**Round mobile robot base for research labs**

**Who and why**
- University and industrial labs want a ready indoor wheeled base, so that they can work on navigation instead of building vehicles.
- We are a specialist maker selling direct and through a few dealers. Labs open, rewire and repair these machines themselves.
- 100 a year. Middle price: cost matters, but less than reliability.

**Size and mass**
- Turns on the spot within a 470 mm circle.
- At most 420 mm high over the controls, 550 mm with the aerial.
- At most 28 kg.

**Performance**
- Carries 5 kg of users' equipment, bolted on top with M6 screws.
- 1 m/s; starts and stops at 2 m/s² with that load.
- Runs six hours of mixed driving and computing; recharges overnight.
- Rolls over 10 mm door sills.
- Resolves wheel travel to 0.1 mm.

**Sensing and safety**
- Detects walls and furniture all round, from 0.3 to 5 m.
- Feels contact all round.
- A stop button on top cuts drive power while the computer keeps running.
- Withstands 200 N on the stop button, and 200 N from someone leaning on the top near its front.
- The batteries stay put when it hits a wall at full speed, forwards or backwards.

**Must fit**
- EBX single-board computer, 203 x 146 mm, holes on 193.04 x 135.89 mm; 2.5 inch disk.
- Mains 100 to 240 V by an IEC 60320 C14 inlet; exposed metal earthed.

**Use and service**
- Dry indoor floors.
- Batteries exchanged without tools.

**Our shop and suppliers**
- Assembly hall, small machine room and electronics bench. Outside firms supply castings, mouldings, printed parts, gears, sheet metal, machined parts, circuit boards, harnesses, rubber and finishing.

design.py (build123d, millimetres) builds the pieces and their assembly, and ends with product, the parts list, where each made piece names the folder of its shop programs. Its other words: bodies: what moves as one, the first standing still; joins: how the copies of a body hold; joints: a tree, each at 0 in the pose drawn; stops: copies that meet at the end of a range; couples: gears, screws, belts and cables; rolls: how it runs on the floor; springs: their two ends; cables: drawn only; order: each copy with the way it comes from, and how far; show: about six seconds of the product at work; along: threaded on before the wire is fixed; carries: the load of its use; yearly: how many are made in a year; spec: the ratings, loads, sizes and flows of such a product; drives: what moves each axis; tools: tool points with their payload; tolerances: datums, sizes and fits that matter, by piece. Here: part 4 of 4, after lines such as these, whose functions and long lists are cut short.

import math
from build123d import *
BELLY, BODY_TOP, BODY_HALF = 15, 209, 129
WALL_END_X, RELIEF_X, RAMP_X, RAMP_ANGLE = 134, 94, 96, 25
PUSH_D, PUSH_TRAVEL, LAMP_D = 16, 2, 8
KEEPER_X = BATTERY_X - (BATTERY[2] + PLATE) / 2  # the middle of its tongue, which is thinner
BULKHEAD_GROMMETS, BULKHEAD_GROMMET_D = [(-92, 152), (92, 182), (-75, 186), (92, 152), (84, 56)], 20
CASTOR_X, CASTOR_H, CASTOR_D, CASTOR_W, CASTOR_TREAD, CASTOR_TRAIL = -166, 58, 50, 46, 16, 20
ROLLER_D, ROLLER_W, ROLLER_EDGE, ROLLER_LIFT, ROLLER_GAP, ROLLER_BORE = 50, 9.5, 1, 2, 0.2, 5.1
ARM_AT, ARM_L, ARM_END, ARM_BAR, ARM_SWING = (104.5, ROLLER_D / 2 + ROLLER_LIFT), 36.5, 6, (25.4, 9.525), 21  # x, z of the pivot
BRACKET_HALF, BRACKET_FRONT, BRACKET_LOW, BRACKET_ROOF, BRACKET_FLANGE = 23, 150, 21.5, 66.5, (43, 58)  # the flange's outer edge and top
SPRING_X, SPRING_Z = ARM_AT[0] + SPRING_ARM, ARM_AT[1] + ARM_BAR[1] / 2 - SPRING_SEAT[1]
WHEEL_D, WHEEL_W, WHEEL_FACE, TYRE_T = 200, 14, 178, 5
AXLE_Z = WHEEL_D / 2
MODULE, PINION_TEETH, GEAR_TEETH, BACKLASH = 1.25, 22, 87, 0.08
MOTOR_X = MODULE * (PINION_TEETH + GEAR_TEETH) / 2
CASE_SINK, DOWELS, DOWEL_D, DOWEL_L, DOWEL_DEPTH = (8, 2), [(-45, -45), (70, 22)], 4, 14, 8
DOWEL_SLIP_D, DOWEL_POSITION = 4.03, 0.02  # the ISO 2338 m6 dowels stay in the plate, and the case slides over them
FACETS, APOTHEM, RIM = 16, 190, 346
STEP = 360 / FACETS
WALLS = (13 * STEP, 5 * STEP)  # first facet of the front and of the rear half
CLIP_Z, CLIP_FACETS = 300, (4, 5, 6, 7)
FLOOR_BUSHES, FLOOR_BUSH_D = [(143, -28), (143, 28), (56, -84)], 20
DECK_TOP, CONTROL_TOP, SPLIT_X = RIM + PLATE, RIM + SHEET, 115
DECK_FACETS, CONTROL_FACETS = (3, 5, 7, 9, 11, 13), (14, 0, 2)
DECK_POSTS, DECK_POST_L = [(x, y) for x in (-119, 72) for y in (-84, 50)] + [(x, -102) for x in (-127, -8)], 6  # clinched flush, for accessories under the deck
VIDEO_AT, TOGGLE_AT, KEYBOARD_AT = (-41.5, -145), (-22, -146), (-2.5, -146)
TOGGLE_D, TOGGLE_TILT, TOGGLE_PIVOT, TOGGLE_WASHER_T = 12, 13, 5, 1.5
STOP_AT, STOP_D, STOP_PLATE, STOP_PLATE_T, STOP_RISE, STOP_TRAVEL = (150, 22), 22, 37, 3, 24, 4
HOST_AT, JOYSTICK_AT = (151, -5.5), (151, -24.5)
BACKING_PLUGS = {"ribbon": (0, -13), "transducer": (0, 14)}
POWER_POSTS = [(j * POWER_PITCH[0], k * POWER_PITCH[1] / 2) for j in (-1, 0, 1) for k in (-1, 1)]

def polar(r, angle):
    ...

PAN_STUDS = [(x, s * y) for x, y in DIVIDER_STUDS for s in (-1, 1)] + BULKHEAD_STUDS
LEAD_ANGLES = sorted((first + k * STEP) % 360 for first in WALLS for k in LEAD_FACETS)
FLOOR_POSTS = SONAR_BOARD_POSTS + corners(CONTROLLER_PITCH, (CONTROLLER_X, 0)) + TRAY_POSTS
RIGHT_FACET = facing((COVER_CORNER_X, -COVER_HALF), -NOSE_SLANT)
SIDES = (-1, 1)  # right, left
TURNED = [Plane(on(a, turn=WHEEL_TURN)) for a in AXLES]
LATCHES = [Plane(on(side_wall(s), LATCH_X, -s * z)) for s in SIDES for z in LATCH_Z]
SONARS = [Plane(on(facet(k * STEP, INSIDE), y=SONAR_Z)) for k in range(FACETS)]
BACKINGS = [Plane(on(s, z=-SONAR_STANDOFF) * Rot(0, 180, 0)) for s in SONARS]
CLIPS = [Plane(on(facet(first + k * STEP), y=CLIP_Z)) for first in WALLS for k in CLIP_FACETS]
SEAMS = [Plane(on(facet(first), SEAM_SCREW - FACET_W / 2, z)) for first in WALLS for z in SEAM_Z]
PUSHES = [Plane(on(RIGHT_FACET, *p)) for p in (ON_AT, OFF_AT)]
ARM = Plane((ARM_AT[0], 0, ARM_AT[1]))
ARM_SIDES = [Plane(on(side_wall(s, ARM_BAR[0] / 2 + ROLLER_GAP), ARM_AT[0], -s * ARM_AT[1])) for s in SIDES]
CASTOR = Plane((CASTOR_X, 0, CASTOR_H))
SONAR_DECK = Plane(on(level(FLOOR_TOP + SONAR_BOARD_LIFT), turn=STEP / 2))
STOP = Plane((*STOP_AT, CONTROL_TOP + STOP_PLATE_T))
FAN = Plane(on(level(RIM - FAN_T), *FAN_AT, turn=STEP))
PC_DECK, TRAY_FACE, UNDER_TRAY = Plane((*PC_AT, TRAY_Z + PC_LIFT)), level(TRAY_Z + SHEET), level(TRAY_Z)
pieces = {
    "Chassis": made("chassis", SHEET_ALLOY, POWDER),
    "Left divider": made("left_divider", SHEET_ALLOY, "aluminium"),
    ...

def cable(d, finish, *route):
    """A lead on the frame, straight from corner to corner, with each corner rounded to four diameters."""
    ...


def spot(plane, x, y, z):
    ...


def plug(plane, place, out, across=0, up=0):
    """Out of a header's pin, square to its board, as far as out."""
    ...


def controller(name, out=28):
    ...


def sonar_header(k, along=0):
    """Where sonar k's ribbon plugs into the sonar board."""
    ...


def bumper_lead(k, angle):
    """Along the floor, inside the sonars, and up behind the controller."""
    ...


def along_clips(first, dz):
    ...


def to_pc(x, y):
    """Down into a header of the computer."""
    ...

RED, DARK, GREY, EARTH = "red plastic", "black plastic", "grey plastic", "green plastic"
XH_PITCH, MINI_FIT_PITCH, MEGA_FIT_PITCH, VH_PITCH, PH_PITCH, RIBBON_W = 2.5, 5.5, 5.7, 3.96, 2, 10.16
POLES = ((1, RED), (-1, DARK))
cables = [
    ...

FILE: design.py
    cable(3, GREY, *controller("pc", 40)[::-1], (-160, -12, CLIP_Z), *along_clips(9 * STEP, 0), (72, -150, CLIP_Z), spot(PC_DECK, 64, -94, 28), *to_pc(64, -64)),
    *[cable(2.6, GREY, (*p, RIM - 9), (*p, CLIP_Z + dz), (178, 5, CLIP_Z + dz), *along_clips(STEP, dz), (-90, 130, CLIP_Z + dz), *controller(name, 42))
      for p, dz, name in ((HOST_AT, 1.4, "host"), (JOYSTICK_AT, -1.4, "joystick"))],
    *[bumper_lead(k, angle) for k, angle in enumerate(LEAD_ANGLES)],
    *[cable(1, GREY, *plug(SONAR_DECK, sonar_header(k, s * RIBBON_W / 2), 19), *plug(b, BACKING_PLUGS["ribbon"], 30, -s * RIBBON_W / 2)[::-1])
      for k, b in enumerate(BACKINGS) for s in SIDES],  # the two live edges of each ribbon
    *[cable(0.9, colour, spot(b, -3 * pole, -7, -3), spot(b, -pole, 0, -3), spot(b, -pole, 0, 17), *plug(b, BACKING_PLUGS["transducer"], 17, -pole * VH_PITCH / 2)[::-1])
      for b in BACKINGS for pole, colour in POLES],
]


# ---- Order of assembly
def copies(name, *numbers):
    """Copies of a piece: one number counts them from 1, two give the first and the last."""
    first, last = numbers if len(numbers) == 2 else (1, numbers[0])
    return [f"{name}-{k}" for k in range(first, last + 1)]


def put(names, way, travel=25):
    return {"put": [names] if isinstance(names, str) else names, "from": [round(v, 4) for v in Vector(way)], "travel": travel}


def group(name, first, *steps):
    return {"group": name, "steps": [{"put": [first] if isinstance(first, str) else first}, *steps]}


ABOVE, BELOW, AHEAD, ASTERN = (0, 0, 1), (0, 0, -1), (1, 0, 0), (-1, 0, 0)
OUT, IN = {1: (0, -1, 0), 2: (0, 1, 0)}, {1: (0, 1, 0), 2: (0, -1, 0)}  # by the number of the right and of the left copy


def share(name, count, n):
    """The nth lot of count copies."""
    return copies(name, count * (n - 1) + 1, count * n)


def drive_steps(n):
    """The motor, case and axle screws go in with thread locker."""
    rings = lambda k: [f"Bearing outer ring-{k}", f"Bearing inner ring-{k}"]
    return [
        group(f"axle {n}", f"Axle-{n}", put(rings(2 * n - 1), IN[n]), put(f"Gear key-{n}", TURNED[n - 1].x_dir), put(f"Wheel gear-{n}", OUT[n], 50), put(rings(2 * n), OUT[n], 40)),
        group(f"drive {n}", f"Motor plate-{n}", put(share("Dowel", 2, n), OUT[n]), put([f"{p}-{n}" for p in ("Gearhead", "Motor", "Encoder", "Motor shaft")], IN[n], 30),
              put(share("Motor screw", 4, n), OUT[n]), put(f"Pinion-{n}", OUT[n]), put(f"Pinion circlip-{n}", OUT[n], 10), put(f"@axle {n}", OUT[n], 30), put(f"Gear case-{n}", OUT[n], 50)),
        put(f"@drive {n}", OUT[n], 130), put(share("Case screw", 5, n), OUT[n], 40),
        put(f"Hub key-{n}", TURNED[n - 1].x_dir, 10), put(f"Hub-{n}", OUT[n]), put(f"Axle cap-{n}", OUT[n]), put(f"Axle screw-{n}", OUT[n]),
    ]


def battery_steps(n):
    """Each battery is wired on the bench, with its fuse out; it is plugged in last. Its keeper is pushed up into the drum floor, swung in and dropped."""
    swing = {"at": [KEEPER_X + 520, 0, BODY_TOP], "axis": [0, 1, 0], "angle": 3}
    return [group(f"battery {n}", f"Battery-{n}", put(share("Battery tag", 2, n), IN[n]), put(share("Terminal bolt", 2, n), IN[n], 30), put(share("Terminal nut", 2, n), OUT[n], 7.5),
                  put(share("Terminal boot", 2, n), ASTERN), put(f"Fuse holder-{n}", ASTERN), put(f"Pull strap-{n}", (-1, 0, 1))),
            put(f"@battery {n}", ASTERN, 200), {"put": [f"Battery keeper-{n}"], "turn": swing, "path": [[-1.7, 0, -33], [-60, 0, 0]]}, put(f"Battery plug-{n}", ASTERN, 40)]


def sonar_steps(k):
    out, n = SONARS[k].z_dir, k + 1
    return [put(share("Sonar standoff", 2, n), -out), put(share("Sonar screw", 2, n), out),
            group(f"sonar {n}", f"Backing board-{n}", put(f"Sonar cushion-{n}", out), put(f"Transducer-{n}", out)), put(f"@sonar {n}", -out), put(share("Backing screw", 2, n), -out)]


def wall_of(angle):
    return 1 if (angle - WALLS[0]) % 360 < 180 else 2


def wall_steps(n):
    rim_nuts = [f"{name}-{j + 1}" for name, facets in (("Deck nut", DECK_FACETS), ("Panel nut", CONTROL_FACETS)) for j, k in enumerate(facets) if wall_of(k * STEP) == n]
    clips = [step for j in range(4 * n - 3, 4 * n + 1) for step in (put(f"Cable clip-{j}", -CLIPS[j - 1].z_dir), put(f"Clip screw-{j}", CLIPS[j - 1].z_dir))]
    grommets = [put(f"Lead grommet-{j + 1}", polar(1, a), 10) for j, a in enumerate(LEAD_ANGLES) if wall_of(a) == n]
    return [group(f"wall {n}", f"Drum wall-{n}", put(share("Foot nut", 4, n), ABOVE, 10), put(rim_nuts, BELOW, 10), put(share("Seam nut", 2, 3 - n), -SEAMS[4 - 2 * n].z_dir, 10),
                  *clips, *grommets, *[step for k in range(FACETS) if wall_of(k * STEP) == n for step in sonar_steps(k)]),
            put(f"@wall {n}", polar(1, WALLS[n - 1] + 3.5 * STEP), 220)]


FACET_OUT, DIVIDERS = RIGHT_FACET.z_dir, {1: "Right divider-1", 2: "Left divider-1"}
order = [
    group("chassis", "Chassis-1", put(copies("Lip nut", 8), BELOW, 10),
          *[step for n in (1, 2) for step in (put(share("Case nut", 5, n) + share("Cover nut", 2, n), IN[n], 10), put(share("Latch catch", 2, n), OUT[n]),
                                              put(share("Catch rivet", 4, n), OUT[n]), put(f"Bay pad-{n}", IN[n]))], put(["Earth stud-1", *copies("Pan stud", len(PAN_STUDS))], BELOW)),
    {"put": ["@chassis"]},
    group("bulkhead", "Bulkhead-1", put(copies("Bulkhead nut", 3), BELOW, 10), put(copies("Power board post", len(POWER_POSTS)), ASTERN),
          put(copies("Bulkhead grommet", len(BULKHEAD_GROMMETS)), AHEAD)),
    {"put": ["@bulkhead"], "path": [[0, 0, 11.5], [-300, 0, 0]]}, put(copies("Pan nut", 7, 9), ABOVE),
    group("roller", "Roller bracket-1", put(copies("Bracket nut", 4), AHEAD, 10), put("Spring stud-1", ABOVE), put("Spring nut-1", BELOW, 50), put("Roller spring-1", BELOW, 50),
          put("Roller arm-1", BELOW), put(copies("Pivot spacer", 2) + copies("Nose roller", 2), BELOW, 40), put(copies("Roller pin", 2), OUT[2], 55)),
    put("@roller", Vector(1, 0, 0).rotate(Axis.Y, -RAMP_ANGLE), 100), put(copies("Bracket screw", 4), ASTERN),
    group("power", "Power board-1", put(copies("H-bridge", 2), AHEAD), put(copies("Bridge pad", 2), ABOVE), put("Heat sink-1", ABOVE),
          put(copies("Bridge bush", 2), BELOW, 10), put(copies("Bridge screw", 2), BELOW, 12)),
    put("@power", AHEAD, 90), put(copies("Power board screw", len(POWER_POSTS)), AHEAD), put(copies("Sink screw", 2), ASTERN),
    *[group(f"divider {n}", name, put(f"Battery socket-{n}", ASTERN), put(share("Socket screw", 2, n), ASTERN), put(f"Lead clip-{n}", IN[n]), put(f"Lead clip screw-{n}", OUT[n]))
      for n, name in DIVIDERS.items()],
    group("spine", "Castor beam-1", *[step for n in (1, 2) for step in (put(f"@divider {n}", OUT[n]), put(share("Beam screw", 2, n), OUT[n]))],
          put(copies("Bay pad", 3, 4), ASTERN)),
    put("@spine", ABOVE, 200), put(copies("Pan nut", 6), ABOVE, 60), put("Charger-1", ASTERN, 130), put(copies("Charger screw", 4), ABOVE),
    put("Earth tag-1", ABOVE), put("Earth tag-2", ABOVE), put("Earth nut-1", ABOVE),
    put(["Castor plate-1", "Castor hood-1", *copies("Castor wheel", 2)], BELOW, 60), put(copies("Castor screw", 4), ABOVE),  # with thread locker
    *drive_steps(1), *drive_steps(2),
    group("floor", "Drum floor-1", put(copies("Post nut", len(FLOOR_POSTS)), BELOW, 10), put(copies("Floor bush", 3), ABOVE), put(copies("Sonar board post", 4) + copies("Controller post", 4), ABOVE)),
    put("@floor", ABOVE), put(copies("Floor screw", 11), ABOVE),
    *wall_steps(2), *wall_steps(1),
    put(copies("Wall screw", 8), BELOW, 12), *[put(share("Seam screw", 2, n), SEAMS[2 * n - 1].z_dir) for n in (1, 2)],
    group("cover", "Front cover-1", put("Earth stud-2", AHEAD), put("Earth tag-3", ASTERN), put("Earth tag-4", ASTERN), put("Earth nut-2", ASTERN),
          put(copies("Inlet nut", 2), -FACET_OUT, 10), put("Mains inlet-1", FACET_OUT, 30), put(copies("Inlet screw", 2), FACET_OUT), put("Inlet boot-1", -FACET_OUT, 30),
          put(["Push switch-1", "On button-1"], FACET_OUT, 30), put(["Push switch-2", "Off button-1"], FACET_OUT, 30), put(copies("Push switch nut", 2), -FACET_OUT, 26),
          put("Power lamp-1", AHEAD), put("Power lamp nut-1", ASTERN)),
    {"put": ["@cover"], "path": [[0, 0, -3], [70, 0, 0]]}, *[put(share("Cover screw", 2, n), OUT[n]) for n in (1, 2)],
    *[step for n in (1, 2) for step in (group(f"wheel {n}", f"Wheel-{n}", put(f"Tyre-{n}", OUT[n])), put(f"@wheel {n}", OUT[n], 40), put(share("Wheel screw", 3, n), OUT[n]))],  # with thread locker
    *[put(f"Bumper carrier-{k + 1}", polar(1, k * STEP)) for k in range(FACETS)],
    put("End bumper strip-1", AHEAD), put("End bumper strip-2", ASTERN), *[put(f"Side bumper strip-{n + 1}", polar(1, a)) for n, a in enumerate((60, -60, 240, 120))],
    {"put": ["Bumper cover-1"], "in_place": "wound"},
    group("sonar board", "Sonar board-1", put(copies("Ranger post", 4), ABOVE), put(copies("Ranger screw", 4), BELOW), put("Ranging module-1", ABOVE), put(copies("Ranger screw", 5, 8), ABOVE)),
    put("@sonar board", ABOVE, 140), put(copies("Sonar board screw", 4), ABOVE), put("Controller board-1", ABOVE, 100), put(copies("Controller screw", 4), ABOVE),
    group("tray", "Computer tray-1", put(copies("PC post", 4) + copies("Tray nut", 2), BELOW, 12), put(copies("Tray nut", 3, 4), ABOVE), put(["Disk-1", "Radio-1"], ABOVE),
          put(copies("Disk screw", 4), BELOW), put(copies("Unit screw", 2), ABOVE), put("PC converter-1", BELOW), put(copies("Unit screw", 3, 4), BELOW),
          put("PC-1", ABOVE, 40), put(copies("PC screw", 4), ABOVE)),
    put(copies("Tray post", 4), ABOVE, 140), put("@tray", ABOVE, 60), put(copies("Tray screw", 4), ABOVE),
    group("control panel", "Control panel-1", put("Stop plate-1", ABOVE), put(["Stop button body-1", "Stop button head-1"], ABOVE), put("Stop button nut-1", BELOW), put("Stop button contacts-1", BELOW),
          put(["D socket shell-1", "Host insert-1"], BELOW), put(["Joystick shell-1", "Joystick insert-1"], BELOW), put(copies("Port screw", 4), ABOVE),
          put(["Fan frame-1", "Fan rotor-1"], BELOW), put(copies("Fan screw", 4), ABOVE), put(copies("Fan nut", 4), BELOW),
          put("Beeper-1", AHEAD), put(copies("Beeper screw", 2), ASTERN), put(copies("Beeper nut", 2), AHEAD)),
    put("@control panel", ABOVE, 50), put(copies("Panel screw", 3), ABOVE),
    group("deck", "Deck-1", put(copies("Deck post", len(DECK_POSTS)), ABOVE), put("Deck bush-1", ABOVE), put("Network coupler-1", ABOVE, 30),
          put(["D socket shell-2", "Video insert-1"], BELOW), *[put([f"D plug shell-{n + 1}", insert], BELOW) for n, insert in enumerate(("Console insert-1", "Serial insert-1", "Serial insert-2"))],
          put("Keyboard socket-1", BELOW), put(copies("Port screw", 5, 14), ABOVE),
          {"put": ["Toggle body-1", "Toggle lever-1"], "path": [[0, 0, -9], [0, 2, -1], [0, 3, -20]]}, put("Toggle washer-1", ABOVE, 30), put("Toggle nut-1", ABOVE, 30),
          put("Antenna socket-1", BELOW), put("Antenna nut-1", ABOVE)),
    put("@deck", ABOVE, 50), put(copies("Deck screw", 6), ABOVE), put("Antenna-1", ABOVE),
    *battery_steps(1), *battery_steps(2),
    group("door", "Battery door-1", put(copies("Door pad", 2), AHEAD),
          *[step for k in range(1, 5) for step in (put([f"Latch {p}-{k}" for p in ("base", "lever", "bail")], LATCHES[k - 1].z_dir), put(share("Latch rivet", 2, k), -LATCHES[k - 1].z_dir))]),
    put("@door", ASTERN, 80),
]


# ---- Product
def hinge(name, plane_or_point, axis, on_body="frame", **more):
    return {"name": name, "type": "hinge", "on": on_body, "moves": name, "at": list(plane_or_point), "axis": list(axis), **more}


def press_in(name, plane, travel):
    return {"name": name, "type": "slide", "on": "frame", "moves": name, "at": list(plane.origin), "axis": list(-plane.z_dir), "range": [0, travel]}


HANDS = {"right": 1, "left": 2}
ACROSS = (0, 1, 0)
STRIP_FACETS = dict(zip(copies("End bumper strip", 2) + copies("Side bumper strip", 4), ((15, 0, 1), (7, 8, 9), (2, 3, 4), (12, 13, 14), (10, 11, 12), (4, 5, 6))))
product = {
    "name": "Nomad Super Scout II research base",
    "yearly": 100,
    "pieces": pieces,
    "bodies": {
        "frame": ["Chassis-1"],
        **{f"{hand} wheel": [f"{p}-{n}" for p in ("Axle", "Gear key", "Wheel gear", "Hub key", "Hub", "Axle cap", "Axle screw", "Wheel", "Tyre")]
           + share("Wheel screw", 3, n) + share("Bearing inner ring", 2, n) for hand, n in HANDS.items()},
        **{f"{hand} motor": [f"Motor shaft-{n}", f"Pinion-{n}", f"Pinion circlip-{n}"] for hand, n in HANDS.items()},
        "castor swivel": ["Castor hood-1"],
        **{f"{hand} castor wheel": [f"Castor wheel-{n}"] for hand, n in HANDS.items()},
        "roller arm": ["Roller arm-1", *copies("Roller pin", 2), *copies("Pivot spacer", 2)],
        **{f"{hand} nose roller": [f"Nose roller-{n}"] for hand, n in HANDS.items()},
        "stop button": ["Stop button head-1"], "toggle": ["Toggle lever-1"], "on button": ["On button-1"], "off button": ["Off button-1"], "fan": ["Fan rotor-1"],
    },
    "joins": [
        *[[nut, "Chassis-1", "press"] for nut in copies("Lip nut", 8) + copies("Case nut", 10) + copies("Cover nut", 4) + copies("Pan stud", len(PAN_STUDS)) + ["Earth stud-1"]],
        *[[part, "Roller bracket-1", "press"] for part in copies("Bracket nut", 4) + ["Spring stud-1"]],
        *[[pin, "Roller arm-1", "press"] for pin in copies("Roller pin", 2)],
        *[[part, "Deck-1", "press"] for part in copies("Deck post", len(DECK_POSTS))],
        *[[nut, "Drum floor-1", "press"] for nut in copies("Post nut", len(FLOOR_POSTS))],
        *[[part, "Bulkhead-1", "press"] for part in copies("Bulkhead nut", 3) + copies("Power board post", len(POWER_POSTS))],
        *[[part, "Computer tray-1", "press"] for part in copies("PC post", 4) + copies("Tray nut", 4)],
        *[[nut, "Front cover-1", "press"] for nut in copies("Inlet nut", 2) + ["Earth stud-2"]],
        ["Inlet boot-1", "Mains inlet-1", "press"],
        *[[nut, f"Drum wall-{n}", "press"] for n in (1, 2) for nut in share("Foot nut", 4, n) + share("Seam nut", 2, 3 - n)],
        *[[f"{name}-{j + 1}", f"Drum wall-{wall_of(k * STEP)}", "press"] for name, facets in (("Deck nut", DECK_FACETS), ("Panel nut", CONTROL_FACETS)) for j, k in enumerate(facets)],
        *[[part, f"{seat}-{n}", "press"] for n in (1, 2) for seat, parts in (("Motor plate", share("Dowel", 2, n)), ("Axle", share("Bearing inner ring", 2, n))) for part in parts],
        *[[f"Pinion circlip-{n}", f"Motor shaft-{n}", "snap"] for n in (1, 2)],
        *[[f"Battery plug-{n}", f"Battery socket-{n}", "press"] for n in (1, 2)],  # pushed in by hand, and gripped by its sprung contacts
        *[[f"Terminal boot-{k}", f"Terminal bolt-{k}", "clamp"] for k in range(1, 5)],
        *[[f"{part}-{n}", f"Battery-{n}", "glue"] for n in (1, 2) for part in ("Fuse holder", "Pull strap")],
        *[[part, "Chassis-1", "rests"] for part in copies("Battery keeper", 2)],
        *[[f"Tyre-{n}", f"Wheel-{n}", "glue"] for n in (1, 2)],
        *[[f"Bay pad-{n + 1}", seat, "glue"] for n, seat in enumerate(("Chassis-1", "Chassis-1", "Right divider-1", "Left divider-1"))],
        *[[pad, "Battery door-1", "glue"] for pad in copies("Door pad", 2)],
        *[[f"Bumper carrier-{k + 1}", part, "glue"] for k in range(FACETS) for part in (f"Drum wall-{wall_of(k * STEP)}", "Bumper cover-1")],
        *[[strip, f"Bumper carrier-{k + 1}", "glue"] for strip, facets in STRIP_FACETS.items() for k in facets],
        *[[chip, "Power board-1", "solder"] for chip in copies("H-bridge", 2)],
        *[[f"Sonar cushion-{n + 1}", f"{part}-{n + 1}", "glue"] for n in range(FACETS) for part in ("Backing board", "Transducer")],
        *[[part, "Bulkhead-1", "snap"] for part in copies("Bulkhead grommet", len(BULKHEAD_GROMMETS))],
        *[[part, "Drum floor-1", "snap"] for part in copies("Floor bush", len(FLOOR_BUSHES))],
        *[[f"Lead grommet-{j + 1}", f"Drum wall-{wall_of(a)}", "snap"] for j, a in enumerate(LEAD_ANGLES)],
        *[[part, "Deck-1", "snap"] for part in ("Network coupler-1", "Deck bush-1")],
    ],
    "joints": [
        *[hinge(f"{hand} wheel", (0, s * (WHEEL_FACE - WHEEL_W / 2), AXLE_Z), ACROSS) for hand, s in zip(HANDS, SIDES)],
        *[hinge(f"{hand} motor", (MOTOR_X, s * BODY_HALF, AXLE_Z), ACROSS) for hand, s in zip(HANDS, SIDES)],
        hinge("castor swivel", CASTOR.origin, ABOVE),
        *[hinge(f"{hand} castor wheel", (CASTOR_X + CASTOR_TRAIL, s * (CASTOR_W - CASTOR_TREAD) / 2, CASTOR_D / 2), ACROSS, "castor swivel") for hand, s in zip(HANDS, SIDES)],
        hinge("roller arm", ARM.origin, OUT[1], range=[0, ARM_SWING]),
        *[hinge(f"{hand} nose roller", spot(p, ARM_L, 0, ROLLER_W / 2), ACROSS, "roller arm") for hand, p in zip(HANDS, ARM_SIDES)],
        press_in("stop button", STOP, STOP_TRAVEL),  # it stays down until it is twisted
        press_in("on button", PUSHES[0], PUSH_TRAVEL), press_in("off button", PUSHES[1], PUSH_TRAVEL),
        hinge("toggle", (*TOGGLE_AT, RIM + TOGGLE_PIVOT), ASTERN, range=[0, 2 * TOGGLE_TILT]),
        hinge("fan", FAN.origin, ABOVE),
    ],
    "stops": [{"joint": "roller arm", "at": at, "between": ["Roller pin-2", "Roller bracket-1"]} for at in (0, ARM_SWING)],
    "springs": [{"copy": "Roller spring-1", "from": ["frame", [SPRING_X, 0, BRACKET_ROOF]], "to": ["roller arm", [SPRING_X, 0, SPRING_Z]]}],
    "couples": [{"follows": f"{hand} motor", "drive": f"{hand} wheel", "ratio": -GEAR_TEETH / PINION_TEETH, "between": [f"Pinion-{n}", f"Wheel gear-{n}"]} for hand, n in HANDS.items()],
    # 0.65 N m at the gearhead through 87:22 gives 2.4 N m; the current limit's first 5.8 A give 5 N m; 573 degrees a second are 1 m/s
    "drives": [{"joint": f"{hand} wheel", "by": [f"Gearhead-{n}", f"Motor shaft-{n}"], "rated": 2.4, "peak": 5, "speed": 573, "brake": False} for hand, n in HANDS.items()],
    "tools": [{"on": "Deck-1", "at": [-20, 0, DECK_TOP], "payload_kg": 5}],
    "rolls": {"along": [1, 0, 0], "wheels": [[f"{hand} {wheel}", f"{tread}-{n}"] for hand, n in HANDS.items() for wheel, tread in (("wheel", "Tyre"), ("castor wheel", "Castor wheel"))]},
    "carries": [{"on": ["Deck-1"], "newtons": 50}],
    "tolerances": {name: {"features": [{"at": [x, y, DOWEL_DEPTH / 2], "size": "H7", "position": DOWEL_POSITION} for x, y in DOWELS]} for name in ("Motor plate", "Gear case")},
    "cables": cables,
    "order": order,
    "show": [
        {"move": {"on button": PUSH_TRAVEL}, "seconds": 0.3},
        {"move": {"on button": 0, "toggle": 2 * TOGGLE_TILT}, "seconds": 0.5},
        {"move": {"roll": -350, "fan": 720}, "seconds": 1.5},
        {"move": {"castor swivel": 180, "roll": -290, "fan": 1080}, "seconds": 0.8},
        {"move": {"roll": 450, "fan": 2160}, "seconds": 2.5},
        {"move": {"stop button": STOP_TRAVEL}, "seconds": 0.5},
    ],
    "spec": {"size": [404, 404, 494], "grams": 25700, "volts": 24, "watts": 40, "run_hours": 6,
             "loads": [{"on": "Stop button head-1", "newtons": 200, "way": BELOW}, {"on": "Deck-1", "newtons": 200, "way": BELOW, "at": [SPLIT_X - 20, 0, DECK_TOP]}]},
}
